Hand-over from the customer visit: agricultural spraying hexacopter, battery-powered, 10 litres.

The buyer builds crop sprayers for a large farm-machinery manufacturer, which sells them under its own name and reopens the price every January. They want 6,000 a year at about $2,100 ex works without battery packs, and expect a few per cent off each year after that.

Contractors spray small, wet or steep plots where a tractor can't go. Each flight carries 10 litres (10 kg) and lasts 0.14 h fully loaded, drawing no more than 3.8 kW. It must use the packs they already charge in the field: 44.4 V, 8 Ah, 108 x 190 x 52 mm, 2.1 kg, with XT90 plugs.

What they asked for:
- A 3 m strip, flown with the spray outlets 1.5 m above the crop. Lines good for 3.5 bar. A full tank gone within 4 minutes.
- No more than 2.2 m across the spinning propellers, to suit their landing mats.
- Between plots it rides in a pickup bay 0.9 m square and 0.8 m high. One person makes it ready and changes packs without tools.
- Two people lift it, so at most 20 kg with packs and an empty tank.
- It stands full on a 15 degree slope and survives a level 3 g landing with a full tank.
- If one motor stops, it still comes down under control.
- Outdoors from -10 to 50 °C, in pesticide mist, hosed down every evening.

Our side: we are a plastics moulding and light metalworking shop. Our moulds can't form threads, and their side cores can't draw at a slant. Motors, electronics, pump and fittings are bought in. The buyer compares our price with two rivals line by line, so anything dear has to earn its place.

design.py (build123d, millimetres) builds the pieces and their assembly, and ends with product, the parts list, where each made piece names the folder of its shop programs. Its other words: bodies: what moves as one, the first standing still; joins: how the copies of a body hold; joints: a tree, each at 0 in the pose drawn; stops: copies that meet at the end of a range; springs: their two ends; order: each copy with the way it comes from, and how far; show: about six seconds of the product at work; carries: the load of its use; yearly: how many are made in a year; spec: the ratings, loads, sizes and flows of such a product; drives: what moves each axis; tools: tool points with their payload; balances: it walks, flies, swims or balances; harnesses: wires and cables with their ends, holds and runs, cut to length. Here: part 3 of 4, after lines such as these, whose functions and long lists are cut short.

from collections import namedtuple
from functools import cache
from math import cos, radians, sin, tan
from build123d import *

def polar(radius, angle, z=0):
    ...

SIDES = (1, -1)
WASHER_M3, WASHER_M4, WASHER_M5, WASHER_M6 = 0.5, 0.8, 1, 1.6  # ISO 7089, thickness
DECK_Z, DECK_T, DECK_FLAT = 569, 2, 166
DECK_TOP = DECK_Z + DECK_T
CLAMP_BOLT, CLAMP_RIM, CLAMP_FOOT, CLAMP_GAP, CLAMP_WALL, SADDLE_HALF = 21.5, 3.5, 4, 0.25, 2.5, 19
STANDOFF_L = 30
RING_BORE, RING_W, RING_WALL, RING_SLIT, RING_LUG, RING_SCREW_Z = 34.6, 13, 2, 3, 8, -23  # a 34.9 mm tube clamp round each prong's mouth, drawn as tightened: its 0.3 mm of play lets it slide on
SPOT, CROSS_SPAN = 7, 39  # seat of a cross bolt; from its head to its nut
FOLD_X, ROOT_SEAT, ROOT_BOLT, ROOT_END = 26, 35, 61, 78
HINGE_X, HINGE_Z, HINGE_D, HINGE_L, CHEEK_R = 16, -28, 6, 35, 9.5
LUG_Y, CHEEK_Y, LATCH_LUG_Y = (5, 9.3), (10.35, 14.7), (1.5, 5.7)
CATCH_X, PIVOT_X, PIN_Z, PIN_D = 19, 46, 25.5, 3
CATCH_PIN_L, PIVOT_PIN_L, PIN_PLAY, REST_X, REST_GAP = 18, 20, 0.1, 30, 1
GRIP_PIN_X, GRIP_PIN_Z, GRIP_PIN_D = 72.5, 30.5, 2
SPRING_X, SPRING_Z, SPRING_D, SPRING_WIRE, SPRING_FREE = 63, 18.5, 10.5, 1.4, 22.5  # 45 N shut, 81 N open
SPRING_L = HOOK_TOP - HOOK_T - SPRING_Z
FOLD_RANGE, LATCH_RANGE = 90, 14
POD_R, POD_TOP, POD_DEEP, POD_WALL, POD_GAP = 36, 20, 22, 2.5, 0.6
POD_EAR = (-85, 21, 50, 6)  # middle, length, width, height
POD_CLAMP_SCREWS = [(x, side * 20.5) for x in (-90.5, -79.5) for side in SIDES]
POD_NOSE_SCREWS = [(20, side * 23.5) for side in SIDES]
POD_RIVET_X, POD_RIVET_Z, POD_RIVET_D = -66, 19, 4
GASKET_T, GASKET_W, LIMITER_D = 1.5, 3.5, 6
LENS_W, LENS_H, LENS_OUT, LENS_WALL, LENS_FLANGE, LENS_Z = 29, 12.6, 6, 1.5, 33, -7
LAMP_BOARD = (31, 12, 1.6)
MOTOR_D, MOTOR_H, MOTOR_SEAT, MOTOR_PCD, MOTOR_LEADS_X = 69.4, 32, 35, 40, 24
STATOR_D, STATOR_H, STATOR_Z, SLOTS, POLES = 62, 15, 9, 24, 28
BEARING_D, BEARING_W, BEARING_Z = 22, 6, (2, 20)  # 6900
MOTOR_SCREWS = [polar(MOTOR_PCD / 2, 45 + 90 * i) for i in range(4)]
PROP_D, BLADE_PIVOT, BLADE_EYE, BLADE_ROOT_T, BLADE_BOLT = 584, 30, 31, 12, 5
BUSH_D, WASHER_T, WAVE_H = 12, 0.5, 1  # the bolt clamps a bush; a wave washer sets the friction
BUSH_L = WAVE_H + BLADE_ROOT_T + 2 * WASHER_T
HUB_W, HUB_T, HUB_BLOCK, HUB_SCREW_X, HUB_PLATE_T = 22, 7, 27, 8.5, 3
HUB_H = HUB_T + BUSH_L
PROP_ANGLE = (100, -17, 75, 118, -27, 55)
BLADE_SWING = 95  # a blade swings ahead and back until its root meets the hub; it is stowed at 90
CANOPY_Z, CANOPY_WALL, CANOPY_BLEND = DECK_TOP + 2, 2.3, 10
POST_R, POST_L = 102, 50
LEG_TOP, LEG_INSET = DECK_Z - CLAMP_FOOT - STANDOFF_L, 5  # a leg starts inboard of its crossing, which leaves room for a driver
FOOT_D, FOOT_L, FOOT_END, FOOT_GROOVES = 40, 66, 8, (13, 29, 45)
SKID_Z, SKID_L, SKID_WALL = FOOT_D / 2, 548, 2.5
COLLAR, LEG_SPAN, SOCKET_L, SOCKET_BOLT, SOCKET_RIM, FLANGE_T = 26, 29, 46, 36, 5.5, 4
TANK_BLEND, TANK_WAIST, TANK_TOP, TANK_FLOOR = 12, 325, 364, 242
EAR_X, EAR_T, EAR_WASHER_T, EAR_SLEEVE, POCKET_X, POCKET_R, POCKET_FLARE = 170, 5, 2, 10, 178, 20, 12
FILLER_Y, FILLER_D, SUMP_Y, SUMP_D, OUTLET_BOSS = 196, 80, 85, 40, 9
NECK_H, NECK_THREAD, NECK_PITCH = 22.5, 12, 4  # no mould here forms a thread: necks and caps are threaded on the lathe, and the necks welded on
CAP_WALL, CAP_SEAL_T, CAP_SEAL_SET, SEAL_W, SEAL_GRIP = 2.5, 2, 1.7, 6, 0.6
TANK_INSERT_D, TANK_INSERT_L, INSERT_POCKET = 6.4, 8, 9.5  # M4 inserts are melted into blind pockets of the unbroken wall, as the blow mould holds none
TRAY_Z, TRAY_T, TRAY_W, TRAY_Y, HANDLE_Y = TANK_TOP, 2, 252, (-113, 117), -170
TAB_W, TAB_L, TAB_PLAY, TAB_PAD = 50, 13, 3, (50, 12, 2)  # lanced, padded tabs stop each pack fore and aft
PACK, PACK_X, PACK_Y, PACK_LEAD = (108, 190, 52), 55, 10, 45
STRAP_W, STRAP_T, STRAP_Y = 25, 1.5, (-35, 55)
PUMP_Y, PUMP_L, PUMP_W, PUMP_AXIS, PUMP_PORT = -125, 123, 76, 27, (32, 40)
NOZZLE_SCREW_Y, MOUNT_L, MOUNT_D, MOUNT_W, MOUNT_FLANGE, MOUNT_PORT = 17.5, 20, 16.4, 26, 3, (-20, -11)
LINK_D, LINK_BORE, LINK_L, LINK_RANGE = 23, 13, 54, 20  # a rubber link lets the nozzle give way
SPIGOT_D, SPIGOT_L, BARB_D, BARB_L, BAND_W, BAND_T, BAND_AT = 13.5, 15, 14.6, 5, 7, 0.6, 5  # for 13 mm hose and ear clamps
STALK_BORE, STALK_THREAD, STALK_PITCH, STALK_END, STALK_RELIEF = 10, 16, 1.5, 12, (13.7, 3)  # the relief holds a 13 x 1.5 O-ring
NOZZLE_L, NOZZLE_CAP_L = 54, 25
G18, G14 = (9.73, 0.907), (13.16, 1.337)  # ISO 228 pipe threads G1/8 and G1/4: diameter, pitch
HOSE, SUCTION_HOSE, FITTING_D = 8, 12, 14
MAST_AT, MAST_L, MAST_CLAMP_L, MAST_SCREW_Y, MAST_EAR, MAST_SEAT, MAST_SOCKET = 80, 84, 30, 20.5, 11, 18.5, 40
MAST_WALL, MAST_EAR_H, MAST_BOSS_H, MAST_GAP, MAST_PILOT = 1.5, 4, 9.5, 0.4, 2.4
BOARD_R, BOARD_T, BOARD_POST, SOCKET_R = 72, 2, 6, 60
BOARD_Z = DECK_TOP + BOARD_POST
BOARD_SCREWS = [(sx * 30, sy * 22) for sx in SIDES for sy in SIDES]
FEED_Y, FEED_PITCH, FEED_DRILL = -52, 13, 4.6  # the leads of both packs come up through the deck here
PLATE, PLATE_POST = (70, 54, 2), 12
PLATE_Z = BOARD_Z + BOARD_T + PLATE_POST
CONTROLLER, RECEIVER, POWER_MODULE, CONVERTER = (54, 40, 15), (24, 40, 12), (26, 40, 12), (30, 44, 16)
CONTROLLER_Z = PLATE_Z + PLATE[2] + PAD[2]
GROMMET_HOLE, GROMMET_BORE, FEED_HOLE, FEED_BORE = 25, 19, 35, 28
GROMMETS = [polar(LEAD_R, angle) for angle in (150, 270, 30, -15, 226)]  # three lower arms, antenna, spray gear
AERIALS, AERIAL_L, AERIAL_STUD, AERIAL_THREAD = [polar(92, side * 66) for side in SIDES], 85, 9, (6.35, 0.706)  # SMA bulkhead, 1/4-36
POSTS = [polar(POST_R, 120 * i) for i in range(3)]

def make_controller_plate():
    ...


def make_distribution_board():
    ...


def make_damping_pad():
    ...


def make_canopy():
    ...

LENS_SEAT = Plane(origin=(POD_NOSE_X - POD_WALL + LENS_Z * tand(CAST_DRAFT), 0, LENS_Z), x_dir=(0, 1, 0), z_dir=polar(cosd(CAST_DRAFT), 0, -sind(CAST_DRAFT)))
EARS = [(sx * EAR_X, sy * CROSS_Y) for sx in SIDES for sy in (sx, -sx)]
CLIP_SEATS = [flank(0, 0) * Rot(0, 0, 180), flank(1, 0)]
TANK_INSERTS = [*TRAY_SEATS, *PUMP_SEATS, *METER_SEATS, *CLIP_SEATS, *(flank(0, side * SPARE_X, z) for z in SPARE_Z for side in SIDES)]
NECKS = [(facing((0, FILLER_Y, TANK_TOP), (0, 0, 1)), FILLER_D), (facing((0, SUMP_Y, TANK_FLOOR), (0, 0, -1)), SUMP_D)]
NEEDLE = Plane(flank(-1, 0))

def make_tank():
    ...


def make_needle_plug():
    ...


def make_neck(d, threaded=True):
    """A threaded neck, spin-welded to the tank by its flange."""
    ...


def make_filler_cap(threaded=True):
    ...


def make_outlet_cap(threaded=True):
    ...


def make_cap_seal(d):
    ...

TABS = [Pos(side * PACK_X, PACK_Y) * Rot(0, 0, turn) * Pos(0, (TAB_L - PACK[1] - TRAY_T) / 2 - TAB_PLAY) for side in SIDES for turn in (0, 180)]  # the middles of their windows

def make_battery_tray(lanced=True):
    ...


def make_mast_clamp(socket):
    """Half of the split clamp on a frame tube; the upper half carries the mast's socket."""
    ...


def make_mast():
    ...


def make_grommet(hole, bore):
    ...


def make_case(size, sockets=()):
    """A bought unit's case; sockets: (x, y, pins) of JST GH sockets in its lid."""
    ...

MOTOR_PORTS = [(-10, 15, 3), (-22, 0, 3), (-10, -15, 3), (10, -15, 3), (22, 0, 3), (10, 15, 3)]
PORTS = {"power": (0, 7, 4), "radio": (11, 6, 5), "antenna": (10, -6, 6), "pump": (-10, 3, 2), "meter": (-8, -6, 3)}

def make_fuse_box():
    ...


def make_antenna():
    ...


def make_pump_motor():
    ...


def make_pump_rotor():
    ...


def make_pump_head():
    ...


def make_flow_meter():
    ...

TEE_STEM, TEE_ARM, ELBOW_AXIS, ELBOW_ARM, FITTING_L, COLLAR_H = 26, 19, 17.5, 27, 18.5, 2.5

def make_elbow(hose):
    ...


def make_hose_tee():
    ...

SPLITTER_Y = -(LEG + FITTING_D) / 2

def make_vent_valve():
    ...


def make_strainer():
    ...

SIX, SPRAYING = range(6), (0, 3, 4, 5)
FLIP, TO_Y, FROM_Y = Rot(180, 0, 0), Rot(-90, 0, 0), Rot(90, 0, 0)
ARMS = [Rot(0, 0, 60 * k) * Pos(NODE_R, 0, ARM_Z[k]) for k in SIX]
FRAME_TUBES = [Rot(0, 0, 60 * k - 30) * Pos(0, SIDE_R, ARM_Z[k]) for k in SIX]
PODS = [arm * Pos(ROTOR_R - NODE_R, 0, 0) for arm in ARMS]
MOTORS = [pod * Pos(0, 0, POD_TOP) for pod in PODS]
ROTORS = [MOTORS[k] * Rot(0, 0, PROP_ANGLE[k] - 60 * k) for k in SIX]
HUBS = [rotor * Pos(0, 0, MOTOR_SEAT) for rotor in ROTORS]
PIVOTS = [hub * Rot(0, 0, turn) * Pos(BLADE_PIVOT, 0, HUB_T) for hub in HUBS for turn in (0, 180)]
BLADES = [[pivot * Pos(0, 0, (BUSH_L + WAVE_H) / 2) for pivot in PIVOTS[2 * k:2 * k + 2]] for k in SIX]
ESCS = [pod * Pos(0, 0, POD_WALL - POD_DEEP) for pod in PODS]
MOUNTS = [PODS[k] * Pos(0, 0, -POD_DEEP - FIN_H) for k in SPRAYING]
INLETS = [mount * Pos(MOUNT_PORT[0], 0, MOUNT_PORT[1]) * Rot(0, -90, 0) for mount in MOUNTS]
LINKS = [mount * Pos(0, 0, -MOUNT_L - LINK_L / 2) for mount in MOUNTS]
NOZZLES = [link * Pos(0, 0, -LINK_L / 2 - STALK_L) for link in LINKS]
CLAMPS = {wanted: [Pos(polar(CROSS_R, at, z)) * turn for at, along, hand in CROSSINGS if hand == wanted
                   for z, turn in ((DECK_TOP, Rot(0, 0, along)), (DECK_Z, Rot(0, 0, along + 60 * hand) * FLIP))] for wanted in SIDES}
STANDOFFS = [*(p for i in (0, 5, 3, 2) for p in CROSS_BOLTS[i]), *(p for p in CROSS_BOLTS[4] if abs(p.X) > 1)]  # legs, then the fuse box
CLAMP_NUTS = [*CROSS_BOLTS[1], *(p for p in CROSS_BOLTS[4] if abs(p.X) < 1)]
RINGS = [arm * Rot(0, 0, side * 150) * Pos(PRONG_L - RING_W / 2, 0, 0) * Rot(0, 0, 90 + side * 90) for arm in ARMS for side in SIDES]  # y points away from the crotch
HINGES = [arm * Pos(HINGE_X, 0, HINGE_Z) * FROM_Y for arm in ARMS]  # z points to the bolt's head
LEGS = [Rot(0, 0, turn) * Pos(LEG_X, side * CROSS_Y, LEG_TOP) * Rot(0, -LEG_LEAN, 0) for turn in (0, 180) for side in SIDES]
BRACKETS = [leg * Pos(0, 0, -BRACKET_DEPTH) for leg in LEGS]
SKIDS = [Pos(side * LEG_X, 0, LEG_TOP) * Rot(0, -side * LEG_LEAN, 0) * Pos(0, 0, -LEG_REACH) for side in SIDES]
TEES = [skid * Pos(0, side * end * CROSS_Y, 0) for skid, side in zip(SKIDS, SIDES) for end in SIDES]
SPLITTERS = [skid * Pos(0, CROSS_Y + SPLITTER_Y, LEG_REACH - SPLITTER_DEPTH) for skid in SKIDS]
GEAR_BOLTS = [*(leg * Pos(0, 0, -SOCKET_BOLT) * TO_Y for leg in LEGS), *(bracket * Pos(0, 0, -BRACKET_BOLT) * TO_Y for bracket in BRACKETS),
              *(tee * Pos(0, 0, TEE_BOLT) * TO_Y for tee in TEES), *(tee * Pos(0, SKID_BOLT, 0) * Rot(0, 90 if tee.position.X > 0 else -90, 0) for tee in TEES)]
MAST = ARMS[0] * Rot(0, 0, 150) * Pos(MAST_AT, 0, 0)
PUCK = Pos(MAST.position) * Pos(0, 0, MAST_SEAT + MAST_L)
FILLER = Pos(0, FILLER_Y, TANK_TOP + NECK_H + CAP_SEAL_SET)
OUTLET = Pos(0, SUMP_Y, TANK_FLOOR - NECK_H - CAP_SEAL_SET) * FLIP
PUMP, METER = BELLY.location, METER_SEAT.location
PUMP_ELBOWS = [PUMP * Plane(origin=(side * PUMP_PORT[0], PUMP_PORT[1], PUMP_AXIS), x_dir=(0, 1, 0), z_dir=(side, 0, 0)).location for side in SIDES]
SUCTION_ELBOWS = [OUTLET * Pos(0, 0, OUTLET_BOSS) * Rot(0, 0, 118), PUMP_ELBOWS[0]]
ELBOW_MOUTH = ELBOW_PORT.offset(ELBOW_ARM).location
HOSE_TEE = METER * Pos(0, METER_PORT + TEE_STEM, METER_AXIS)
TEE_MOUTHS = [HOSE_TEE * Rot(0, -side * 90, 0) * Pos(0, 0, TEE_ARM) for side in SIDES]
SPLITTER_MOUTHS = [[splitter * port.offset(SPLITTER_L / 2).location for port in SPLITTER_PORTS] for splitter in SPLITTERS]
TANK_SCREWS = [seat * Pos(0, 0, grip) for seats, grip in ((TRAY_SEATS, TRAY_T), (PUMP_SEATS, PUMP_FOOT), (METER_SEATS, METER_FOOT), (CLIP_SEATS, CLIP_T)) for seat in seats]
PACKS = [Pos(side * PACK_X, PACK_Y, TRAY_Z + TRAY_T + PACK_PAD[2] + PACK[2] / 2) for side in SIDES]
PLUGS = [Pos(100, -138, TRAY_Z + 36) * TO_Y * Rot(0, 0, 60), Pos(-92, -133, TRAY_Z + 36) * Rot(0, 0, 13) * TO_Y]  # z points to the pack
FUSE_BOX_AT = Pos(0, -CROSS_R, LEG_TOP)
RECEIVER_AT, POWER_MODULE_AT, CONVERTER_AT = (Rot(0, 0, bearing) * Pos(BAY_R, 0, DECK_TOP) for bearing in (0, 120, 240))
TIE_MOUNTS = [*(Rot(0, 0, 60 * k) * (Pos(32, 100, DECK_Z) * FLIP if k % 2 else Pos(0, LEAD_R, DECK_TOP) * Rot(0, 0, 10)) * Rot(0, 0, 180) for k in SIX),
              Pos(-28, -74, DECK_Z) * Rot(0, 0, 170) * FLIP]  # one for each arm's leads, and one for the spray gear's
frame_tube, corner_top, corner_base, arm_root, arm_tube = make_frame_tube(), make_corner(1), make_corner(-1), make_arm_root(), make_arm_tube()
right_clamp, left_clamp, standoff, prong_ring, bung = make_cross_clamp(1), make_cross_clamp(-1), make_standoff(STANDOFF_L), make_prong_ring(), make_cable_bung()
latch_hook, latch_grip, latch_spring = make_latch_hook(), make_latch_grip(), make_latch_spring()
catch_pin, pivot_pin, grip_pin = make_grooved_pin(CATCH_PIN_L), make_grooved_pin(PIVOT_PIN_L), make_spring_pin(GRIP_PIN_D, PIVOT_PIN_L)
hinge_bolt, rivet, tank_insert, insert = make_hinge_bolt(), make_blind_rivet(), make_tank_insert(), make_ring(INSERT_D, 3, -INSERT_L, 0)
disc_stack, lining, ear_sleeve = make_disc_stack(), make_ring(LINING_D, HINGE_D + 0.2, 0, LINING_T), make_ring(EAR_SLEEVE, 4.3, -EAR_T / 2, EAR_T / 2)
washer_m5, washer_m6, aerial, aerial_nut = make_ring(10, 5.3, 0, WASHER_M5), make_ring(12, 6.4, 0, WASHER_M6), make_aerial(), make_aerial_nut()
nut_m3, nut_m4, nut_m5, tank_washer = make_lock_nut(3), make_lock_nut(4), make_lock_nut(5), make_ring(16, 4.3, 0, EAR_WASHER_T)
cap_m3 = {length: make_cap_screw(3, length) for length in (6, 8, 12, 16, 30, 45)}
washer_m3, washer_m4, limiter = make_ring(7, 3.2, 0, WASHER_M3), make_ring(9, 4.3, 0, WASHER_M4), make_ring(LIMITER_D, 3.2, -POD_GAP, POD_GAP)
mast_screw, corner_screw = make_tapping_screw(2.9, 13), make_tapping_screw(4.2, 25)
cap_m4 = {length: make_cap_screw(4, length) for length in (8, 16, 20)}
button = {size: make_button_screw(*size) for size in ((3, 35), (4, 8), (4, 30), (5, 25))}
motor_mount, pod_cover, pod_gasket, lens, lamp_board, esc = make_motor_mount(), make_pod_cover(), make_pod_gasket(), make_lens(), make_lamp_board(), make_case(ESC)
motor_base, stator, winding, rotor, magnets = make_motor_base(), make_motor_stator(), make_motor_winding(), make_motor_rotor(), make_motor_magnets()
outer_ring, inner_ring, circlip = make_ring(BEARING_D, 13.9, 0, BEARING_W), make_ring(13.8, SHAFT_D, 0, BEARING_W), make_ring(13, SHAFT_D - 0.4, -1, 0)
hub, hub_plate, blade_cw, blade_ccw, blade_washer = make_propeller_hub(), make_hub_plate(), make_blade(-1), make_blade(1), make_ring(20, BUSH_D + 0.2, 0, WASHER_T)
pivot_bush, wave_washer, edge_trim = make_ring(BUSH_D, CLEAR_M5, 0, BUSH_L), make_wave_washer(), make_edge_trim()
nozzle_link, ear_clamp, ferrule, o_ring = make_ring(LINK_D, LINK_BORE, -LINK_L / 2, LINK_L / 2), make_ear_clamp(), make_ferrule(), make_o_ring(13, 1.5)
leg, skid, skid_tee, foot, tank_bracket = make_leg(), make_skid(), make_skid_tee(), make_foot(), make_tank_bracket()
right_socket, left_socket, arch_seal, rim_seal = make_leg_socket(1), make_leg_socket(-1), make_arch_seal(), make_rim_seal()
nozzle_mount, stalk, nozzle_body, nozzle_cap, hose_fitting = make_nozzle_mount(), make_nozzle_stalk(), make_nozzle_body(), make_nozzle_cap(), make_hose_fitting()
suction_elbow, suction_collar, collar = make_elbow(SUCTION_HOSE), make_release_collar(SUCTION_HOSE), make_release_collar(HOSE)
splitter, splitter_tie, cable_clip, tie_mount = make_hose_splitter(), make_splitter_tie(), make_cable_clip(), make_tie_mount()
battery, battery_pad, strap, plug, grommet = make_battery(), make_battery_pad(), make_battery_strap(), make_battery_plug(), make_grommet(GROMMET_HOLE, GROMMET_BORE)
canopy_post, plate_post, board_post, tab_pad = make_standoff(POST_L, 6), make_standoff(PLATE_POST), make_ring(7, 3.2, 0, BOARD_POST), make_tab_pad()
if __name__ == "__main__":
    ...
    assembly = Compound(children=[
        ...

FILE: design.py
        *[at * Pos(0, RING_LUG, RING_SCREW_Z) * TO_Y * cap_m4[16] for at in RINGS],  # Ring screw, thread lock
        *[at * right_clamp for at in CLAMPS[1]],  # Cross clamp right
        *[at * left_clamp for at in CLAMPS[-1]],  # Cross clamp left
        *[Pos(p.X, p.Y, DECK_TOP + CLAMP_FOOT) * washer_m3 for p in CLAMP_NUTS + STANDOFFS],  # Head washer
        *[Pos(p.X, p.Y, DECK_TOP + CLAMP_FOOT + WASHER_M3) * cap_m3[16] for p in CLAMP_NUTS + STANDOFFS],  # Clamp bolt, thread lock
        *[Pos(p.X, p.Y, DECK_Z - CLAMP_FOOT) * FLIP * washer_m3 for p in CLAMP_NUTS],  # Clamp washer
        *[Pos(p.X, p.Y, DECK_Z - CLAMP_FOOT - WASHER_M3) * FLIP * nut_m3 for p in CLAMP_NUTS],  # Clamp nut
        *[Pos(p.X, p.Y, LEG_TOP) * standoff for p in STANDOFFS],  # Standoff
        *[Pos(p.X, p.Y, LEG_TOP - FLANGE_T) * FLIP * washer_m3 for p in STANDOFFS],  # Socket washer
        *[Pos(p.X, p.Y, LEG_TOP - FLANGE_T - WASHER_M3) * FLIP * cap_m3[12] for p in STANDOFFS],  # Socket screw, thread lock
        *[at * arm_root for at in ARMS],  # Arm root
        *[at * Pos(ROOT_SEAT, 0, 0) * arm_tube for at in ARMS],  # Arm tube
        *[at * Plane.YZ.offset(ROOT_SEAT).location * bung for at in ARMS],  # Cable bung
        *[at * Pos(ROOT_BOLT, -CROSS_SPAN / 2, 0) * FROM_Y * cap_m3[45] for at in ARMS],  # Root bolt
        *[at * Pos(ROOT_BOLT, CROSS_SPAN / 2, 0) * TO_Y * nut_m3 for at in ARMS],  # Root nut
        *[at * turn * Pos(0, 0, LUG_Y[1]) * lining for at in HINGES for turn in (Rot(0, 0, 0), FLIP)],  # Hinge lining
        *[at * Pos(0, 0, CHEEK_Y[1]) * washer_m6 for at in HINGES],  # Hinge washer
        *[at * Pos(0, 0, CHEEK_Y[1] + WASHER_M6) * disc_stack for at in HINGES],  # Disc spring stack
        *[at * Pos(0, 0, HINGE_L - CHEEK_Y[1]) * hinge_bolt for at in HINGES],  # Hinge bolt
        *[at * FLIP * Pos(0, 0, CHEEK_Y[1]) * washer_m5 for at in HINGES],  # Hinge nut washer
        *[at * FLIP * Pos(0, 0, CHEEK_Y[1] + WASHER_M5) * nut_m5 for at in HINGES],  # Hinge nut
        *[at * Pos(CATCH_X, -CATCH_PIN_L / 2, PIN_Z) * TO_Y * catch_pin for at in ARMS],  # Catch pin
        *[at * Pos(PIVOT_X, -PIVOT_PIN_L / 2, PIN_Z) * TO_Y * pivot_pin for at in ARMS],  # Latch pin
        *[at * Pos(GRIP_PIN_X, -PIVOT_PIN_L / 2, GRIP_PIN_Z) * TO_Y * grip_pin for at in ARMS],  # Grip pin
        *[at * latch_hook for at in ARMS],  # Latch hook
        *[at * latch_grip for at in ARMS],  # Latch grip
        *[at * Pos(SPRING_X, 0, SPRING_Z) * latch_spring for at in ARMS],  # Latch spring
        *[at * motor_mount for at in PODS],  # Motor mount
        *[at * pod_cover for at in PODS],  # Pod cover
        *[at * Pos(0, 0, -GASKET_T / 2) * pod_gasket for at in PODS],  # Pod gasket
        *[at * Pos(x, y) * limiter for at in PODS for x, y in POD_NOSE_SCREWS],  # Gasket spacer
        *[at * Pos(POD_RIVET_X, 0, POD_RIVET_Z) * rivet for at in PODS],  # Pod rivet
        *[at * Pos(x, y, POD_EAR[3]) * cap_m3[12] for at in PODS for x, y in POD_CLAMP_SCREWS],  # Pod clamp screw, thread lock
        *[at * Pos(x, y, -POD_DEEP) * FLIP * cap_m3[30] for at in PODS for x, y in POD_NOSE_SCREWS],  # Pod cover screw, thread lock
        *[at * LENS_SEAT.location * lens for at in PODS],  # Lens
        *[at * LENS_SEAT.offset(-LENS_WALL - LAMP_BOARD[2]).location * lamp_board for at in PODS],  # Lamp board
        *[at * esc for at in ESCS],  # Speed controller
        *[at * motor_base for at in MOTORS],  # Motor base
        *[at * stator for at in MOTORS],  # Motor stator
        *[at * winding for at in MOTORS],  # Motor winding
        *[at * rotor for at in ROTORS],  # Motor rotor
        *[at * magnets for at in ROTORS],  # Motor magnets
        *[at * Pos(0, 0, z) * outer_ring for at in MOTORS for z in BEARING_Z],  # Bearing outer ring
        *[at * Pos(0, 0, z) * inner_ring for at in MOTORS for z in BEARING_Z],  # Bearing inner ring
        *[at * Pos(0, 0, BEARING_Z[0]) * circlip for at in MOTORS],  # Motor circlip
        *[at * Pos(p.X, p.Y, -POD_WALL) * FLIP * cap_m4[8] for at in MOTORS for p in MOTOR_SCREWS],  # Motor screw, thread lock
        *[at * hub for at in HUBS],  # Propeller hub
        *[at * Pos(0, 0, HUB_H) * hub_plate for at in HUBS],  # Hub plate
        *[at * Pos(side * HUB_SCREW_X, 0, HUB_H + HUB_PLATE_T) * button[4, 30] for at in HUBS for side in SIDES],  # Hub screw, thread lock
        *[at * blade_cw for pair in BLADES[::2] for at in pair],  # Propeller blade CW
        *[at * blade_ccw for pair in BLADES[1::2] for at in pair],  # Propeller blade CCW
        *[at * Pos(0, 0, z) * blade_washer for pair in BLADES for at in pair for z in (-BLADE_ROOT_T / 2 - WASHER_T, BLADE_ROOT_T / 2)],  # Friction washer
        *[at * wave_washer for at in PIVOTS],  # Wave washer
        *[at * pivot_bush for at in PIVOTS],  # Pivot bush
        *[at * Pos(0, 0, BUSH_L + HUB_PLATE_T) * button[5, 25] for at in PIVOTS],  # Pivot bolt, thread lock
        *[at * right_socket for at in LEGS[::2]],  # Leg socket right
        *[at * left_socket for at in LEGS[1::2]],  # Leg socket left
        *[at * leg for at in LEGS],  # Leg
        *[at * tank_bracket for at in BRACKETS],  # Tank bracket
        *[at * skid_tee for at in TEES],  # Skid tee
        *[at * skid for at in SKIDS],  # Skid
        *[at * way * Pos(0, 0, SKID_L / 2 + FOOT_END - FOOT_L) * foot for at in SKIDS for way in (TO_Y, FROM_Y)],  # Foot
        *[at * Pos(0, 0, LEG_SPAN / 2) * button[3, 35] for at in GEAR_BOLTS],  # Leg bolt
        *[at * FLIP * Pos(0, 0, LEG_SPAN / 2) * nut_m3 for at in GEAR_BOLTS],  # Leg nut
        Pos(0, 0, 0) * make_tank(),  # Tank-1
        NEEDLE.location * make_needle_plug(),  # Needle plug-1
        NECKS[0][0].location * make_neck(FILLER_D),  # Filler neck-1
        NECKS[1][0].location * make_neck(SUMP_D),  # Outlet neck-1
        *[Pos(x, y, TANK_WAIST) * ear_sleeve for x, y in EARS],  # Ear sleeve
        *[Pos(x, y, TANK_WAIST + EAR_T / 2) * tank_washer for x, y in EARS],  # Tank washer
        *[Pos(x, y, TANK_WAIST + EAR_T / 2 + EAR_WASHER_T) * cap_m4[20] for x, y in EARS],  # Tank bolt
        *[Pos(x, y, TANK_WAIST - EAR_T / 2 - FLANGE_T) * FLIP * washer_m4 for x, y in EARS],  # Bracket washer
        *[Pos(x, y, TANK_WAIST - EAR_T / 2 - FLANGE_T - WASHER_M4) * FLIP * nut_m4 for x, y in EARS],  # Tank nut
        *[at * tank_insert for at in TANK_INSERTS],  # Tank insert
        *[at * button[4, 8] for at in TANK_SCREWS],  # Tank screw, thread lock
        FILLER * make_filler_cap(),  # Filler cap-1
        FILLER * Pos(0, 0, -CAP_SEAL_T) * make_cap_seal(FILLER_D),  # Filler seal-1
        FILLER * make_vent_valve(),  # Vent valve-1
        OUTLET * make_outlet_cap(),  # Outlet cap-1
        OUTLET * Pos(0, 0, -CAP_SEAL_T) * make_cap_seal(SUMP_D),  # Outlet seal-1
        OUTLET * FLIP * make_strainer(),  # Strainer-1
        PUMP * make_pump_motor(),  # Pump motor-1
        PUMP * make_pump_rotor(),  # Pump rotor-1
        PUMP * make_pump_head(),  # Pump head-1
        *[at * suction_elbow for at in SUCTION_ELBOWS],  # Suction elbow
        *[at * ELBOW_MOUTH * suction_collar for at in SUCTION_ELBOWS],  # Suction elbow collar
        PUMP_ELBOWS[1] * make_elbow(HOSE),  # Delivery elbow-1
        PUMP_ELBOWS[1] * ELBOW_MOUTH * collar,  # Delivery elbow collar-1
        METER * make_flow_meter(),  # Flow meter-1
        HOSE_TEE * make_hose_tee(),  # Hose tee-1
        *[at * collar for at in TEE_MOUTHS],  # Hose tee collar
        *[at * splitter for at in SPLITTERS],  # Hose splitter
        *[at * collar for mouths in SPLITTER_MOUTHS for at in mouths],  # Hose splitter collar
        *[at * Pos(0, -SPLITTER_Y, -12) * splitter_tie for at in SPLITTERS],  # Splitter tie
        *[at * nozzle_mount for at in MOUNTS],  # Nozzle mount
        *[at * Pos(0, side * NOZZLE_SCREW_Y, -MOUNT_FLANGE) * FLIP * washer_m3 for at in MOUNTS for side in SIDES],  # Nozzle washer
        *[at * Pos(0, side * NOZZLE_SCREW_Y, -MOUNT_FLANGE - WASHER_M3) * FLIP * cap_m3[8] for at in MOUNTS for side in SIDES],  # Nozzle screw, thread lock

        *[at * hose_fitting for at in INLETS],  # Hose fitting
        *[at * Pos(0, 0, FITTING_L) * collar for at in INLETS],  # Hose fitting collar
        *[at * nozzle_link for at in LINKS],  # Nozzle link
        *[at * Pos(0, 0, LINK_L / 2 - BAND_AT) * ear_clamp for at in LINKS],  # Ear clamp
        *[at * Pos(0, 0, -LINK_L / 2) * ferrule for at in LINKS],  # Ferrule
        *[at * stalk for at in NOZZLES],  # Nozzle stalk
        *[at * Pos(0, 0, -STALK_RELIEF[1] / 2) * o_ring for at in NOZZLES],  # Stalk O-ring
        *[at * nozzle_body for at in NOZZLES],  # Nozzle body
        *[Pos(at.position) * Pos(0, 0, -NOZZLE_L) * nozzle_cap for at in NOZZLES],  # Nozzle cap
        Pos(0, 0, TRAY_Z) * make_battery_tray(),  # Battery tray-1
        *[Pos(pack * PACK_X + side * PACK_LEAD, PACK_Y, TRAY_Z + TRAY_T) * battery_pad for pack in SIDES for side in SIDES],  # Battery pad
        *[at * Pos(0, (TRAY_T - TAB_L) / 2, TRAY_Z + TRAY_T + TAB_L - TAB_PAD[1] / 2) * TO_Y * tab_pad for at in TABS],  # Tab pad
        *[at * battery for at in PACKS],  # Battery
        *[Pos(0, y, TRAY_Z) * strap for y in STRAP_Y],  # Battery strap
        *[at * plug for at in PLUGS],  # Battery socket
        *[at * FLIP * plug for at in PLUGS],  # Battery plug
        FUSE_BOX_AT * make_fuse_box(),  # Fuse box-1
        *[at * cable_clip for at in CLIP_SEATS],  # Cable clip
        *[at * tie_mount for at in TIE_MOUNTS],  # Tie mount
        *[Pos(p.X, p.Y, DECK_TOP) * grommet for p in GROMMETS],  # Grommet
        Pos(0, FEED_Y, DECK_TOP) * make_grommet(FEED_HOLE, FEED_BORE),  # Feed grommet-1
        *[Pos(x, y, DECK_TOP) * board_post for x, y in BOARD_SCREWS],  # Board post
        Pos(0, 0, BOARD_Z) * make_distribution_board(),  # Distribution board-1
        *[Pos(x, y, BOARD_Z + BOARD_T) * plate_post for x, y in BOARD_SCREWS],  # Plate post
        *[Pos(x, y, DECK_Z) * FLIP * cap_m3[16] for x, y in BOARD_SCREWS],  # Board screw, thread lock
        Pos(0, 0, PLATE_Z) * make_controller_plate(),  # Controller plate-1
        *[Pos(x, y, PLATE_Z + PLATE[2]) * cap_m3[6] for x, y in BOARD_SCREWS],  # Plate screw, thread lock
        Pos(0, 0, PLATE_Z + PLATE[2]) * make_damping_pad(),  # Damping pad-1
        Pos(0, 0, CONTROLLER_Z) * make_case(CONTROLLER, [*MOTOR_PORTS, *PORTS.values()]),  # Flight controller-1
        RECEIVER_AT * make_case(RECEIVER, [(0, 0, 5)]),  # Receiver-1
        POWER_MODULE_AT * make_case(POWER_MODULE, [(0, 0, 4)]),  # Power module-1
        CONVERTER_AT * make_case(CONVERTER),  # Pump converter-1
        *[Pos(p.X, p.Y, DECK_Z) * aerial for p in AERIALS],  # Aerial
        *[Pos(p.X, p.Y, DECK_TOP) * aerial_nut for p in AERIALS],  # Aerial nut
        MAST * make_mast_clamp(True),  # Mast socket-1
        MAST * FLIP * make_mast_clamp(False),  # Mast clamp-1
        *[MAST * Pos(0, side * MAST_SCREW_Y, MAST_EAR_H) * mast_screw for side in SIDES],  # Mast screw
        MAST * Pos(0, 0, MAST_SEAT) * make_mast(),  # Mast-1
        PUCK * make_antenna(),  # Satellite antenna-1
        Pos(0, 0, CANOPY_Z) * make_canopy(),  # Canopy-1
        *[Rot(0, 0, 120 * i) * Pos(0, 0, CANOPY_Z) * arch_seal for i in range(3)],  # Arch seal
        *[Rot(0, 0, 120 * i + 60) * Pos(0, 0, DECK_TOP) * rim_seal for i in range(3)],  # Rim seal
        *[Pos(p.X, p.Y, DECK_TOP + POST_L) * FLIP * insert for p in POSTS],  # Canopy insert
        *[Pos(p.X, p.Y, DECK_TOP + POST_L) * FLIP * canopy_post for p in POSTS],  # Canopy post
        *[Pos(p.X, p.Y, DECK_Z) * FLIP * cap_m3[8] for p in POSTS],  # Canopy screw, thread lock
    ])


# Machine screws that have no lock nut come with a dry patch of thread lock.
LOCKED = {name: f"{name}, thread lock" for name in ("Motor screw", "Hub screw", "Pivot bolt", "Pod clamp screw", "Pod cover screw", "Nozzle screw", "Tank screw",
                                                    "Board screw", "Plate screw", "Canopy screw", "Clamp bolt", "Socket screw", "Ring screw")}


def one(name, k=0):
    return f"{LOCKED.get(name, name)}-{k + 1}"


def of(name, k=0, each=1):
    """The copies of a piece that belong to the k-th arm, leg or side."""
    return [one(name, k * each + i) for i in range(each)]


def blades_of(k):
    return of("Propeller blade CCW" if k % 2 else "Propeller blade CW", k // 2, 2)


def made(folder, material, finish, **more):
    return {"folder": folder, "material": material, "finish": finish, **more}


def bought(name, material, finish, grams, *threads, **more):
    return {"bought": name, "material": material, "finish": finish, "grams": grams, **({"threads": list(threads)} if threads else {}), **more}


def standard(name):
    return {"bought": name, "material": "stainless steel 304", "finish": "stainless steel"}


def thread(male, d, pitch, start, end):
    return {"male": male, "d": d, "pitch": pitch, "from": list(start), "to": list(end)}


NYLON, CASTING, TUBING, SHEET = "PA6-GF30", "aluminium A380", "aluminium 6061-T6", "aluminium 5052-H32"
BLACK, WHITE, BLUE, PAINTED, CARBON = "#26282c plastic", "#f2f4f6 plastic", "#2458d8 plastic", "#24262a paint", "#34373c paint"
MOTOR = "brushless outrunner motor 6215, 180 KV, 12S, sensorless, 2800 W peak, IPX6"
PUMP_UNIT = "diaphragm pump with brushless motor and controller, 44 to 61 V 60 W, 5 L/min, 3.5 bar, IP67"
NOZZLE = "flat-fan spray nozzle 110-02 with strainer, drip valve and bayonet cap"
AERIAL = "dipole aerial 2.4 GHz, bulkhead mount with nut and U.FL lead"
ELBOW_12, ELBOW_8 = (f"push-in elbow G1/4 for liquids, {hose} mm tube, 10 bar" for hose in (SUCTION_HOSE, HOSE))
STRAIGHT, PLUG_IN_TEE, Y_PIECE = "push-in fitting G1/8, 8 mm tube, straight, 10 bar", "push-in tee with plug-in stem, 8 mm tube, 10 bar", "push-in Y connector, 8 mm tube, 10 bar"
PIECES = {
    "Deck": made("deck", SHEET, PAINTED),
    "Frame tube": made("frame_tube", TUBING, CARBON),
    "Corner base": made("corner_base", NYLON, BLACK),
    "Corner top": made("corner_top", NYLON, BLACK),
    "Cross clamp right": made("cross_clamp_right", NYLON, BLACK),
    "Cross clamp left": made("cross_clamp_left", NYLON, BLACK),
    "Arm root": made("arm_root", NYLON, BLACK),
    "Arm tube": made("arm_tube", TUBING, CARBON),
    "Cable bung": made("cable_bung", "rubber EPDM", "black rubber"),
    "Latch hook": made("latch_hook", "stainless steel 304", "stainless steel"),
    "Latch grip": made("latch_grip", NYLON, BLACK),
    "Latch spring": made("latch_spring", "stainless steel 304", "stainless steel"),
    "Motor mount": made("motor_mount", CASTING, PAINTED),
    "Pod cover": made("pod_cover", CASTING, PAINTED),
    "Pod gasket": made("pod_gasket", "rubber EPDM", "black rubber"),
    "Lens": made("lens", "PC", "#19d69a plastic"),
    "Lamp board": made("lamp_board", "FR4", "green"),
    "Propeller hub": made("propeller_hub", TUBING, PAINTED),
    "Hub plate": made("hub_plate", SHEET, PAINTED),
    "Propeller blade CW": made("blade_cw", NYLON, "#4a4e57 plastic"),
    "Propeller blade CCW": made("blade_ccw", NYLON, "#4a4e57 plastic"),
    "Leg socket right": made("leg_socket_right", NYLON, BLACK),
    "Leg socket left": made("leg_socket_left", NYLON, BLACK),
    "Leg": made("leg", TUBING, PAINTED),
    "Tank bracket": made("tank_bracket", NYLON, BLACK),
    "Skid tee": made("skid_tee", NYLON, BLACK),
    "Skid": made("skid", TUBING, PAINTED),
    "Foot": made("foot", "rubber EPDM", "black rubber"),
    "Tank": made("tank", "HDPE", WHITE),
    "Filler neck": made("filler_neck", "HDPE", WHITE, threads=[thread(True, FILLER_D, NECK_PITCH, (0, 0, NECK_H), (0, 0, NECK_H - NECK_THREAD))]),
    "Outlet neck": made("outlet_neck", "HDPE", WHITE, threads=[thread(True, SUMP_D, NECK_PITCH, (0, 0, NECK_H), (0, 0, NECK_H - NECK_THREAD))]),
    "Needle plug": made("needle_plug", "HDPE", WHITE),
    "Filler cap": made("filler_cap", "PP", BLACK, threads=[thread(False, FILLER_D, NECK_PITCH, (0, 0, -NECK_THREAD - CAP_SEAL_SET), (0, 0, 0))]),
    "Filler seal": made("filler_seal", "rubber EPDM", "black rubber"),
    "Outlet cap": made("outlet_cap", "PP", BLACK, threads=[thread(False, SUMP_D, NECK_PITCH, (0, 0, -NECK_THREAD - CAP_SEAL_SET), (0, 0, 0))]),
    "Outlet seal": made("outlet_seal", "rubber EPDM", "black rubber"),
    "Nozzle mount": made("nozzle_mount", NYLON, BLACK),
    "Nozzle stalk": made("nozzle_stalk", TUBING, PAINTED, threads=[thread(True, STALK_THREAD, STALK_PITCH, (0, 0, -STALK_RELIEF[1]), (0, 0, -STALK_END))]),
    "Battery tray": made("battery_tray", SHEET, PAINTED),
    "Battery pad": made("battery_pad", "rubber EPDM", "black rubber"),
    "Tab pad": made("tab_pad", "rubber EPDM", "black rubber"),
    "Distribution board": made("distribution_board", "FR4", "green"),
    "Controller plate": made("controller_plate", SHEET, PAINTED),
    "Damping pad": made("damping_pad", "foam", "grey foam"),
    "Mast socket": made("mast_socket", NYLON, BLACK),
    "Mast clamp": made("mast_clamp", NYLON, BLACK),
    "Mast": made("mast", TUBING, PAINTED),
    "Canopy": made("canopy", "ASA", "#ff5a14 plastic"),
    "Arch seal": made("arch_seal", "foam", "black foam"),
    "Rim seal": made("rim_seal", "foam", "black foam"),
    **{name: standard("ISO10511 M3") for name in ("Clamp nut", "Root nut", "Leg nut")},
    **{name: standard("ISO7089 M3") for name in ("Head washer", "Clamp washer", "Socket washer", "Nozzle washer")},
    **{LOCKED.get(name, name): standard(size) for name, size in (
        ("Corner screw", "TAPPING 4.2x25"), ("Root bolt", "ISO4762 M3x45"), ("Leg bolt", "ISO7380 M3x35"), ("Tank screw", "ISO7380 M4x8"), ("Hub screw", "ISO7380 M4x30"),
        ("Clamp bolt", "ISO4762 M3x16"), ("Board screw", "ISO4762 M3x16"), ("Socket screw", "ISO4762 M3x12"), ("Pod clamp screw", "ISO4762 M3x12"), ("Mast screw", "TAPPING 2.9x13"),
        ("Pod cover screw", "ISO4762 M3x30"), ("Nozzle screw", "ISO4762 M3x8"), ("Canopy screw", "ISO4762 M3x8"), ("Plate screw", "ISO4762 M3x6"),
        ("Motor screw", "ISO4762 M4x8"), ("Tank bolt", "ISO4762 M4x20"), ("Tank nut", "ISO10511 M4"), ("Hinge nut", "ISO7040 M5"),
        ("Pivot bolt", "ISO7380 M5x25"), ("Bracket washer", "ISO7089 M4"), ("Ring screw", "ISO4762 M4x16"), ("Hinge washer", "ISO7089 M6"), ("Hinge nut washer", "ISO7089 M5"))},
    **{name: bought(f"centre-grooved pin ISO 8743 {PIN_D} x {length}, A2", "stainless steel 304", "stainless steel", grams)
       for name, length, grams in (("Catch pin", CATCH_PIN_L, 1), ("Latch pin", PIVOT_PIN_L, 1.1))},
    "Grip pin": bought(f"coiled spring pin ISO 8750 {GRIP_PIN_D} x {PIVOT_PIN_L}, A2", "stainless steel 304", "stainless steel", 0.28, flexible=True),
    "Prong ring": bought("slit tube clamp collar 34.9 x 13, M4, aluminium", "aluminium", PAINTED, 10.5, thread(False, 4, 0.7, (0, -RING_SLIT / 2, RING_SCREW_Z), (0, -RING_LUG, RING_SCREW_Z))),
    "Hinge lining": bought("self-adhesive fibre friction washer 6.2 x 18 x 1", "phenolic laminate", "#3a3028 plastic", 0.3),
    "Disc spring stack": bought("five disc springs DIN 2093 A 12.5 x 6.2 x 0.7, stainless, stacked in series, 5 free, 600 N at 4", "stainless spring steel 301", "stainless steel", 2.6, flexible=True),
    "Stalk O-ring": {"bought": "ORING 13x1.5", "material": "rubber FKM"},
    "Canopy insert": {"bought": "INSERT M3x6"},
    "Hinge bolt": bought("shoulder screw 6 x 35, M5, ISO 7379, A2", "stainless steel 304", "stainless steel", 11.6, thread(True, 5, 0.8, (0, 0, -HINGE_L), (0, 0, -HINGE_L - 9.5))),
    "Pivot bush": bought("spacer sleeve 12 x 5.3 x 14, A2", "stainless steel 304", "stainless steel", 10),
    "Friction washer": bought("shim washer 12.2 x 20 x 0.5, A2", "stainless steel 304", "stainless steel", 0.8),
    "Wave washer": bought("wave spring washer 12.5 x 20 x 0.3, stainless, 1.45 free, 60 N at 1.0", "stainless spring steel 301", "stainless steel", 0.45, flexible=True),
    "Gasket spacer": bought("spacer washer 3.2 x 6 x 1.2, A2", "stainless steel 304", "stainless steel", 0.2),
    "Tank washer": bought("heavy washer 4.3 x 16 x 2, blackened A2", "stainless steel 304", "blackened steel", 3),
    "Ear sleeve": bought("spacer sleeve 10 x 4.3 x 5, A2", "stainless steel 304", "stainless steel", 2.5),
    "Pod rivet": bought("blind rivet 4 x 10, dome, aluminium, grip 5 to 6.5", "aluminium", "aluminium", 0.8, set=True),
    "Tank insert": bought("heat-set insert M4, 6.4 x 8, knurled and grooved, A2", "stainless steel 304", "stainless steel", 1.1, thread(False, 4, 0.7, (0, 0, 0), (0, 0, -TANK_INSERT_L))),
    "Standoff": bought("hexagon standoff M3 x 30, aluminium", "aluminium", PAINTED, 1.6, thread(False, 3, 0.5, (0, 0, 0), (0, 0, STANDOFF_L))),
    "Board post": bought("nylon spacer sleeve 7 x 3.2 x 6", "PA6", "white plastic", 0.2),
    "Plate post": bought("hexagon standoff M3 x 12, aluminium", "aluminium", "#b01820 paint", 0.65, thread(False, 3, 0.5, (0, 0, 0), (0, 0, PLATE_POST))),
    "Canopy post": bought("male-female hexagon standoff M3 x 50 + 6, aluminium", "aluminium", "#b01820 paint", 3.6,
                          thread(True, 3, 0.5, (0, 0, 0), (0, 0, -6)), thread(False, 3, 0.5, (0, 0, POST_L), (0, 0, POST_L - 7))),
    "Grommet": bought("grommet with slit skin for a 25 mm hole, 25 x 19, 2 mm panel", "rubber EPDM", "black rubber", 2.8, flexible=True),
    "Feed grommet": bought("grommet with slit skin for a 35 mm hole, 35 x 28, 2 mm panel", "rubber EPDM", "black rubber", 4.2, flexible=True),
    "Edge trim": bought("rubber grommet strip for a 1.5 mm edge, cut 118 long", "rubber EPDM", "black rubber", 0.9, flexible=True),
    "Cable clip": bought("black nylon cable clamp for 5 mm cable, M4", "PA6", "black plastic", 0.65),
    "Tie mount": bought("self-adhesive cable tie mount 13 x 13", "PA6", "black plastic", 0.4),
    "Splitter tie": bought("cable tie 4.8 x 200, nylon, 220 N, black", "PA6", "black plastic", 1, flexible=True),
    "Motor base": bought(MOTOR, "aluminium", PAINTED, 42, *(thread(False, 4, 0.7, p, p + Vector(0, 0, 6)) for p in MOTOR_SCREWS)),
    "Motor stator": bought(MOTOR, "electrical steel M270-35A", "grey steel", 115),
    "Motor winding": bought(MOTOR, "copper", "copper", 62),
    "Motor rotor": bought(MOTOR, "aluminium", "#33363c paint", 82,
                          *(thread(False, 4, 0.7, (side * HUB_SCREW_X, 0, MOTOR_SEAT), (side * HUB_SCREW_X, 0, MOTOR_SEAT - 8)) for side in SIDES)),
    "Motor magnets": bought(MOTOR, "neodymium magnet", "nickel", 35),
    "Motor circlip": bought(MOTOR, "spring steel", "blackened steel", 0.4),
    "Bearing outer ring": bought(MOTOR, "stainless steel 420", "steel", 6.5),  # with its balls, cage and seals
    "Bearing inner ring": bought(MOTOR, "stainless steel 420", "steel", 3),
    "Speed controller": bought("potted field-oriented speed controller, 14S 61 V, 25 A, 80 A peak, 5 V lamp output", "aluminium", "dark grey paint", 55),
    "Pump motor": bought(PUMP_UNIT, "aluminium", PAINTED, 200),
    "Pump rotor": bought(PUMP_UNIT, "stainless steel 420", "steel", 83),
    "Pump head": bought(PUMP_UNIT, "PA6", "black plastic", 105,
                        *(thread(False, *G14, (side * PUMP_PORT[0], PUMP_PORT[1], PUMP_AXIS), (side * (PUMP_PORT[0] - 10), PUMP_PORT[1], PUMP_AXIS)) for side in SIDES)),
    "Flow meter": bought("turbine flow meter, Hall sensor 5 V, 0.3 to 10 L/min, 8 mm push-in ports", "acetal (POM)", "black plastic", 45),
    "Suction elbow": bought(ELBOW_12, "PBT-GF30", "black plastic", 26, thread(True, *G14, (0, 0, 0), (0, 0, -7))),
    "Suction elbow collar": bought(ELBOW_12, "acetal (POM)", BLUE, 0.8),
    "Delivery elbow": bought(ELBOW_8, "PBT-GF30", "black plastic", 18, thread(True, *G14, (0, 0, 0), (0, 0, -7))),
    "Delivery elbow collar": bought(ELBOW_8, "acetal (POM)", BLUE, 0.4),
    "Hose fitting": bought(STRAIGHT, "PBT-GF30", "black plastic", 6, thread(True, *G18, (0, 0, 0), (0, 0, -6))),
    "Hose fitting collar": bought(STRAIGHT, "acetal (POM)", "black plastic", 0.4),
    "Hose tee": bought(PLUG_IN_TEE, "PBT-GF30", "black plastic", 12),
    "Hose tee collar": bought(PLUG_IN_TEE, "acetal (POM)", BLUE, 0.4),
    "Hose splitter": bought(Y_PIECE, "PBT-GF30", "black plastic", 12),
    "Hose splitter collar": bought(Y_PIECE, "acetal (POM)", BLUE, 0.4),
    "Vent valve": bought("umbrella check valve 12 mm, for a 2.5 mm hole, opens at 5 mbar", "silicone", "black rubber", 0.15),
    "Strainer": bought("suction strainer basket 28 x 20, 50 mesh stainless", "PP", "white plastic", 2),
    "Nozzle link": bought("braided rubber spray hose 13 x 23, 20 bar, cut 54 long", "rubber EPDM", "black rubber", 18),
    "Ear clamp": bought("stepless ear hose clamp 20.9 to 24.1, band 7 x 0.6, blackened stainless", "stainless steel 304", "blackened steel", 2.7,
                        flexible=True),  # a thin band that is set by pinching its ear, drawn as pinched
    "Ferrule": bought("crimp ferrule for 23 mm hose, black aluminium", "aluminium", PAINTED, 1.7, set=True),
    "Nozzle body": bought(NOZZLE, "PA6", "black plastic", 32, thread(False, STALK_THREAD, STALK_PITCH, (0, 0, -STALK_RELIEF[1]), (0, 0, -STALK_END - 1))),
    "Nozzle cap": bought(NOZZLE, "PA6", "#ffd800 plastic", 6),
    "Battery": bought("lithium polymer battery 12S 44.4 V 8 Ah 25C, with protection board and thermistor", "lithium polymer", "#1c1c20 plastic", 2080),
    "Battery strap": bought("hook-and-loop battery strap 25 x 650", "fabric", "black fabric", 14, flexible=True),
    "Battery socket": bought("XT90-S anti-spark connector pair, 45 A, 90 A peak", "PA6", "#ffc828 plastic", 8),
    "Battery plug": bought("XT90-S anti-spark connector pair, 45 A, 90 A peak", "PA6", "#ffc828 plastic", 8),
    "Fuse box": bought("sealed two-way fuse box with leads, two slow bolt-down fuses 100 A 58 V", "PA6", "#34373c plastic", 70),
    "Flight controller": bought("agricultural flight controller 5 V 3 W, with IMU, barometer and 8 PWM outputs", "aluminium", "aluminium", 55),
    "Receiver": bought("radio receiver and telemetry link 2.4 GHz, 5 V 0.5 W, SBUS and serial port, two U.FL", "ABS", "black plastic", 16),
    "Aerial": bought(AERIAL, "TPE", "black plastic", 9, thread(True, *AERIAL_THREAD, (0, 0, 0), (0, 0, AERIAL_STUD))),
    "Aerial nut": bought(AERIAL, "brass", "gold", 0.5, thread(False, *AERIAL_THREAD, (0, 0, 0), (0, 0, 2.5))),
    "Pump converter": bought("potted step-up converter 30 to 52 V in, 54 V 2 A out", "aluminium", "dark grey paint", 45),
    "Power module": bought("step-down power module 12 to 60 V in, 5 V 3 A out, fused, with voltage sense", "aluminium", "dark grey paint", 28),
    "Satellite antenna": bought("GNSS antenna with receiver and compass, 5 V 0.5 W", "ASA", "white plastic", 48),
}


def spot(place, *point):
    return [round(v, 3) for v in (place * Pos(*point)).position]


def way(place, *direction):
    return [round(v, 6) for v in ((place * Pos(*direction)).position - place.position).normalized()]


def put(copies, direction, travel, **more):
    return {"put": [copies] if isinstance(copies, str) else copies, "from": direction, "travel": travel, **more}


ABOVE, BELOW = [0, 0, 1], [0, 0, -1]
BODIES, JOINTS, STOPS, JOINS, SPRINGS, DRIVES = {"frame": ["Deck-1"]}, [], [], [], [], []


def motor_still(k):
    return [one("Motor base", k), one("Motor stator", k), one("Motor winding", k), *of("Bearing outer ring", k, 2)]


def motor_turning(k):
    return [one("Motor rotor", k), one("Motor magnets", k), one("Motor circlip", k), *of("Bearing inner ring", k, 2)]


def stowed(k):
    """The hub across the arm, and both blades laid back along it."""
    return {f"rotor {k + 1}": (60 * k + 90 - PROP_ANGLE[k]) % 360, f"blade {k + 1}a": 90, f"blade {k + 1}b": -90}


for k in SIX:
    n = k + 1
    arm, latch, propeller = f"arm {n}", f"latch {n}", f"propeller {n}"
    BODIES[arm] = [*(one(name, k) for name in ("Arm root", "Arm tube", "Cable bung", "Root bolt", "Root nut", "Hinge bolt", "Disc spring stack", "Hinge washer", "Hinge nut washer", "Hinge nut",
                                               "Latch pin", "Latch spring", "Motor mount", "Pod cover", "Pod gasket", "Pod rivet", "Lens", "Lamp board", "Speed controller")),
                   *of("Pod clamp screw", k, 4), *of("Pod cover screw", k, 2), *of("Gasket spacer", k, 2), *of("Motor screw", k, 4), *motor_still(k)]
    if k in SPRAYING:
        j = SPRAYING.index(k)
        nozzle, link = f"nozzle {n}", one("Nozzle link", j)
        BODIES[arm] += [*(one(name, j) for name in ("Nozzle mount", "Hose fitting", "Hose fitting collar", "Ear clamp")), *of("Nozzle screw", j, 2), *of("Nozzle washer", j, 2), link]
        BODIES[nozzle] = [one(name, j) for name in ("Nozzle stalk", "Ferrule", "Stalk O-ring", "Nozzle body", "Nozzle cap")]
        JOINTS.append({"name": nozzle, "type": "hinge", "on": arm, "moves": nozzle, "at": spot(LINKS[j], 0, 0, 0), "axis": way(ARMS[k], 0, 1, 0),
                       "range": [-LINK_RANGE, LINK_RANGE], "flexes": link})  # it bends every way
        JOINS += [[link, one("Nozzle mount", j), "press"], [link, one("Nozzle stalk", j), "press"],  # stretched over a barb at each end
                  [one("Ear clamp", j), link, "crimp"],
                  [one("Ferrule", j), one("Nozzle stalk", j), "crimp"]]  # it also crimps the link onto the stalk's barb
    BODIES[latch] = [one(name, k) for name in ("Latch hook", "Latch grip", "Grip pin")]
    BODIES[propeller] = [*motor_turning(k), one("Propeller hub", k), one("Hub plate", k), *of("Friction washer", k, 4),
                         *(copy for name in ("Hub screw", "Pivot bolt", "Pivot bush", "Wave washer") for copy in of(name, k, 2))]
    JOINTS += [{"name": f"fold {n}", "type": "hinge", "on": "frame", "moves": arm, "at": spot(ARMS[k], HINGE_X, 0, HINGE_Z), "axis": way(ARMS[k], 0, 1, 0), "range": [0, FOLD_RANGE],
                "after": {latch: LATCH_RANGE, **stowed(k)}, "holds_by": [one("Latch hook", k), one("Catch pin", k)]},  # folded, the hinge's friction keeps it on the stop
               {"name": latch, "type": "hinge", "on": arm, "moves": latch, "at": spot(ARMS[k], PIVOT_X, 0, PIN_Z), "axis": way(ARMS[k], 0, 1, 0), "range": [0, LATCH_RANGE]},
               {"name": f"rotor {n}", "type": "hinge", "on": arm, "moves": propeller, "at": spot(MOTORS[k], 0, 0, STATOR_Z + STATOR_H / 2), "axis": ABOVE}]
    STOPS += [{"joint": f"fold {n}", "at": 0, "between": [one("Arm root", k), one("Corner top", k)]},
              {"joint": f"fold {n}", "at": FOLD_RANGE, "between": [one("Arm root", k), one("Corner base", k)]},
              {"joint": latch, "at": 0, "between": [one("Latch hook", k), one("Catch pin", k)]},
              {"joint": latch, "at": LATCH_RANGE, "between": [one("Latch hook", k), one("Arm root", k)]}]
    for letter, blade, place, washer in zip("ab", blades_of(k), BLADES[k], of("Friction washer", k, 4)[::2]):
        name = f"blade {n}{letter}"
        BODIES[name] = [blade]
        JOINTS.append({"name": name, "type": "hinge", "on": propeller, "moves": name, "at": spot(place, 0, 0, 0), "axis": ABOVE,
                       "range": [-BLADE_SWING, BLADE_SWING], "holds_by": [washer, blade]})
    SPRINGS.append({"copy": one("Latch spring", k), "from": [arm, spot(ARMS[k], SPRING_X, 0, SPRING_Z)], "to": [latch, spot(ARMS[k], SPRING_X, 0, SPRING_Z + SPRING_L)]})
    DRIVES.append({"joint": f"rotor {n}", "by": [one("Motor stator", k), one("Motor rotor", k)], "rated": 1.3, "peak": 3.6, "speed": 6200 * 6, "brake": False})
    JOINS += [*([one("Corner top", end % 6), one("Frame tube", k), "clamp"] for end in (k, k + 2)),  # the corner base is the other jaw
              *([clamp, one("Corner top", k), "clamp"] for clamp in of("Prong ring", k, 2)),
              [one("Arm tube", k), one("Arm root", k), "glue"], [one("Cable bung", k), one("Arm tube", k), "press"],
              *([lining, one("Corner base", k), "glue"] for lining in of("Hinge lining", k, 2)),
              *([one(pin, k), one(seat, k), "press"] for pin, seat in (("Catch pin", "Corner top"), ("Latch pin", "Arm root"), ("Grip pin", "Latch hook"))),
              [one("Motor mount", k), one("Arm tube", k), "clamp"],  # the pod cover is the other jaw
              [one("Speed controller", k), one("Pod cover", k), "glue"],  # thermal adhesive
              [one("Lens", k), one("Pod cover", k), "glue"], [one("Lamp board", k), one("Lens", k), "glue"]]

FITTINGS = [("Suction elbow", 2, 1), ("Delivery elbow", 1, 1), ("Hose tee", 1, 2), ("Hose splitter", 2, 3), ("Hose fitting", 4, 1)]  # copies, ports
LEG_SOCKETS = [one(f"Leg socket {hand}", i) for i in range(2) for hand in ("right", "left")]
BODIES["pump shaft"] = ["Pump rotor-1"]
BODIES["filler cap"] = ["Filler cap-1", "Filler seal-1", "Vent valve-1"]
JOINTS += [{"name": "pump", "type": "hinge", "on": "frame", "moves": "pump shaft", "at": spot(PUMP, 0, -20, PUMP_AXIS), "axis": way(PUMP, 0, 1, 0)},
           {"name": "filler cap", "type": "screw", "on": "frame", "moves": "filler cap", "at": spot(FILLER, 0, 0, 0), "axis": ABOVE, "pitch": NECK_PITCH,
            "range": [0, 360 * NECK_THREAD / NECK_PITCH], "comes_out": True}]
DRIVES.append({"joint": "pump", "by": ["Pump motor-1", "Pump rotor-1"], "rated": 0.15, "peak": 0.4, "speed": 3000 * 6, "brake": False})
TAPED = [*((piece, "Deck-1") for piece in (*of("Rim seal", 0, 3), *of("Arch seal", 0, 3), *of("Tie mount", 0, len(TIE_MOUNTS)), "Receiver-1", "Power module-1", "Pump converter-1")),
         *((pad, "Battery tray-1") for pad in of("Battery pad", 0, 4) + of("Tab pad", 0, 4)), ("Damping pad-1", "Controller plate-1"), ("Flight controller-1", "Damping pad-1")]
JOINS += [*([insert, "Tank-1", "press"] for insert in of("Tank insert", 0, len(TANK_INSERTS))),
          *([insert, "Canopy-1", "press"] for insert in of("Canopy insert", 0, 3)),  # inserts are melted in by their knurls
          *([one("Foot", i), one("Skid", i // 2), "press"] for i in range(4)),
          *([one("Skid tee", i), one("Skid", i // 2), "glue"] for i in range(4)), *([one("Leg", i), socket, "glue"] for i, socket in enumerate(LEG_SOCKETS)),
          *([*pair, "glue"] for pair in TAPED),  # double-sided adhesive tape
          *([one("Splitter tie", i), held, "tie"] for i, leg in enumerate(("Leg-1", "Leg-4")) for held in (leg, one("Hose splitter", i))),  # a cable tie's ratchet
          *([strap, held, "tie"] for strap in of("Battery strap", 0, 2) for held in ("Battery tray-1", "Battery-1", "Battery-2")),  # hook and loop, opened by hand
          *([piece, "Tank-1", "weld"] for piece in ("Filler neck-1", "Outlet neck-1", "Needle plug-1")),  # spin welds, without filler
          ["Filler seal-1", "Filler cap-1", "press"], ["Outlet seal-1", "Outlet cap-1", "press"], ["Strainer-1", "Outlet seal-1", "press"], ["Vent valve-1", "Filler cap-1", "snap"],
          ["Hose tee-1", "Flow meter-1", "press"],  # its stem is held by the collet of a push-in port
          ["Pump head-1", "Pump motor-1", "press"],  # the pump comes screwed together
          *([collar, one(fitting, i), "snap"] for fitting, count, ports in FITTINGS for i in range(count)
            for collar in of(f"{fitting} collar", i, ports)),  # captive as sold, and slides in to let the hose go
          *([one("Nozzle cap", j), one("Nozzle body", j), "snap"] for j in range(len(SPRAYING))),  # a quarter-turn bayonet on a seal
          ["Mast clamp-1", "Frame tube-1", "clamp"], ["Mast socket-1", "Frame tube-1", "clamp"],
          ["Mast-1", "Mast socket-1", "glue"], ["Satellite antenna-1", "Mast-1", "glue"]]


# Order of assembly
def rings_on(k):
    """The two rings that wait on frame tube k."""
    return [2 * k, 2 * ((k + 2) % 6) + 1]


def slid_back(i):
    """From ring i along its tube, away from its corner."""
    return way(ARMS[i // 2], *polar(1, SIDES[i % 2] * 150))


def frame_tube_steps(k):
    """The tubes lie in a jig until their crossings are tight."""
    return [{"group": f"frame tube {k + 1}", "steps": [{"put": [one("Frame tube", k)]}, put(one("Edge trim", k), way(FRAME_TUBES[k], 0, -1, 0), 20),
                                                       *(put(one("Prong ring", i), [-v for v in slid_back(i)], 40) for i in rings_on(k))]},
            put(f"@frame tube {k + 1}", BELOW if k % 2 else ABOVE, 60)]


def hinge_steps(k):
    left, right = (way(ARMS[k], 0, side, 0) for side in SIDES)
    return [{"group": f"corner base {k + 1}", "steps": [{"put": [one("Corner base", k)]}, *(put(lining, side, 10) for lining, side in zip(of("Hinge lining", k, 2), (right, left)))]},
            put(f"@corner base {k + 1}", way(ARMS[k], -1, 0, 0), 40),
            {"group": f"hinge bolt {k + 1}", "steps": [{"put": [one("Hinge bolt", k)]}, put(one("Disc spring stack", k), left, 55), put(one("Hinge washer", k), left, 55)]},
            put(f"@hinge bolt {k + 1}", right, 55), put(one("Hinge nut washer", k), left, 15), put(one("Hinge nut", k), left, 15)]


def corner_steps(k):
    """The arm comes with the corner's lower half; its leads are laid into the open fork before the upper half shuts it."""
    rings, left = (2 * k, 2 * k + 1), way(ARMS[k], 0, 1, 0)
    aside = {one("Prong ring", i): [round((RING_W + 3) * v, 3) for v in slid_back(i)] for i in rings}
    return [put(f"@arm {k + 1}", BELOW, 40, aside=aside),
            {"group": f"corner top {k + 1}", "steps": [{"put": [one("Corner top", k)]}, put(one("Catch pin", k), left, 25)]},
            put(f"@corner top {k + 1}", ABOVE, 40, aside=aside), put(of("Corner screw", k, 2), BELOW, 40), *(put(one("Ring screw", i), way(RINGS[i], 0, 1, 0), 25) for i in rings),
            put(one("Latch spring", k), ABOVE, 20),
            {"group": f"latch {k + 1}", "steps": [{"put": [one("Latch hook", k)]}, put(one("Latch grip", k), ABOVE, 20), put(one("Grip pin", k), left, 25)]},
            put(f"@latch {k + 1}", ABOVE, 25), put(one("Latch pin", k), left, 25)]


def arm_steps(k):
    back, left, right = (way(ARMS[k], *d) for d in ((-1, 0, 0), (0, 1, 0), (0, -1, 0)))
    steps = [{"put": [one("Arm tube", k)]}, put(one("Cable bung", k), back, 15), put(one("Arm root", k), back, 60), put(one("Root bolt", k), right, 50), put(one("Root nut", k), left, 10),
             {"group": f"motor {k + 1}", "steps": [{"put": [one("Motor mount", k)]}, put(motor_still(k) + motor_turning(k), ABOVE, 20), put(of("Motor screw", k, 4), BELOW, 30)]},
             put(f"@motor {k + 1}", ABOVE, 30), put(one("Pod rivet", k), ABOVE, 15), put(one("Pod gasket", k), BELOW, 25), put(of("Gasket spacer", k, 2), BELOW, 25),
             {"group": f"cover {k + 1}", "steps": [{"put": [one("Pod cover", k)]}, put(one("Speed controller", k), ABOVE, 30),
                                                   {"group": f"lamp {k + 1}", "steps": [{"put": [one("Lens", k)]}, put(one("Lamp board", k), back, 15)]},
                                                   put(f"@lamp {k + 1}", way(PODS[k], *LENS_SEAT.y_dir), 25)]},
             put(f"@cover {k + 1}", BELOW, 30), put(of("Pod clamp screw", k, 4), ABOVE, 20), put(of("Pod cover screw", k, 2), BELOW, 35)]
    if k in SPRAYING:
        j = SPRAYING.index(k)
        steps += [{"group": f"nozzle {j + 1}", "steps": [{"put": [one("Nozzle mount", j)]}, put([one("Hose fitting", j), one("Hose fitting collar", j)], back, 15)]},
                  put(f"@nozzle {j + 1}", BELOW, 20), *(put(of(name, j, 2), BELOW, 45) for name in ("Nozzle washer", "Nozzle screw")),
                  *(put(one(name, j), BELOW, 60) for name in ("Nozzle link", "Ear clamp", "Ferrule", "Nozzle stalk", "Stalk O-ring")),
                  put([one("Nozzle body", j), one("Nozzle cap", j)], BELOW, 20)]
    return [{"group": f"arm {k + 1}", "steps": steps + hinge_steps(k)}, *corner_steps(k)]


def propeller_steps(k):
    washers = of("Friction washer", k, 4)
    return [{"group": f"propeller {k + 1}", "steps": [{"put": [one("Propeller hub", k)]}, *(put(of(name, k, 2), ABOVE, 15) for name in ("Pivot bush", "Wave washer")),
                                                      put(washers[::2], ABOVE, 15), put(blades_of(k), ABOVE, 25), put(washers[1::2], ABOVE, 15),
                                                      put(one("Hub plate", k), ABOVE, 15), put(of("Pivot bolt", k, 2), ABOVE, 20)]},
            put(f"@propeller {k + 1}", ABOVE, 20), put(of("Hub screw", k, 2), ABOVE, 30)]
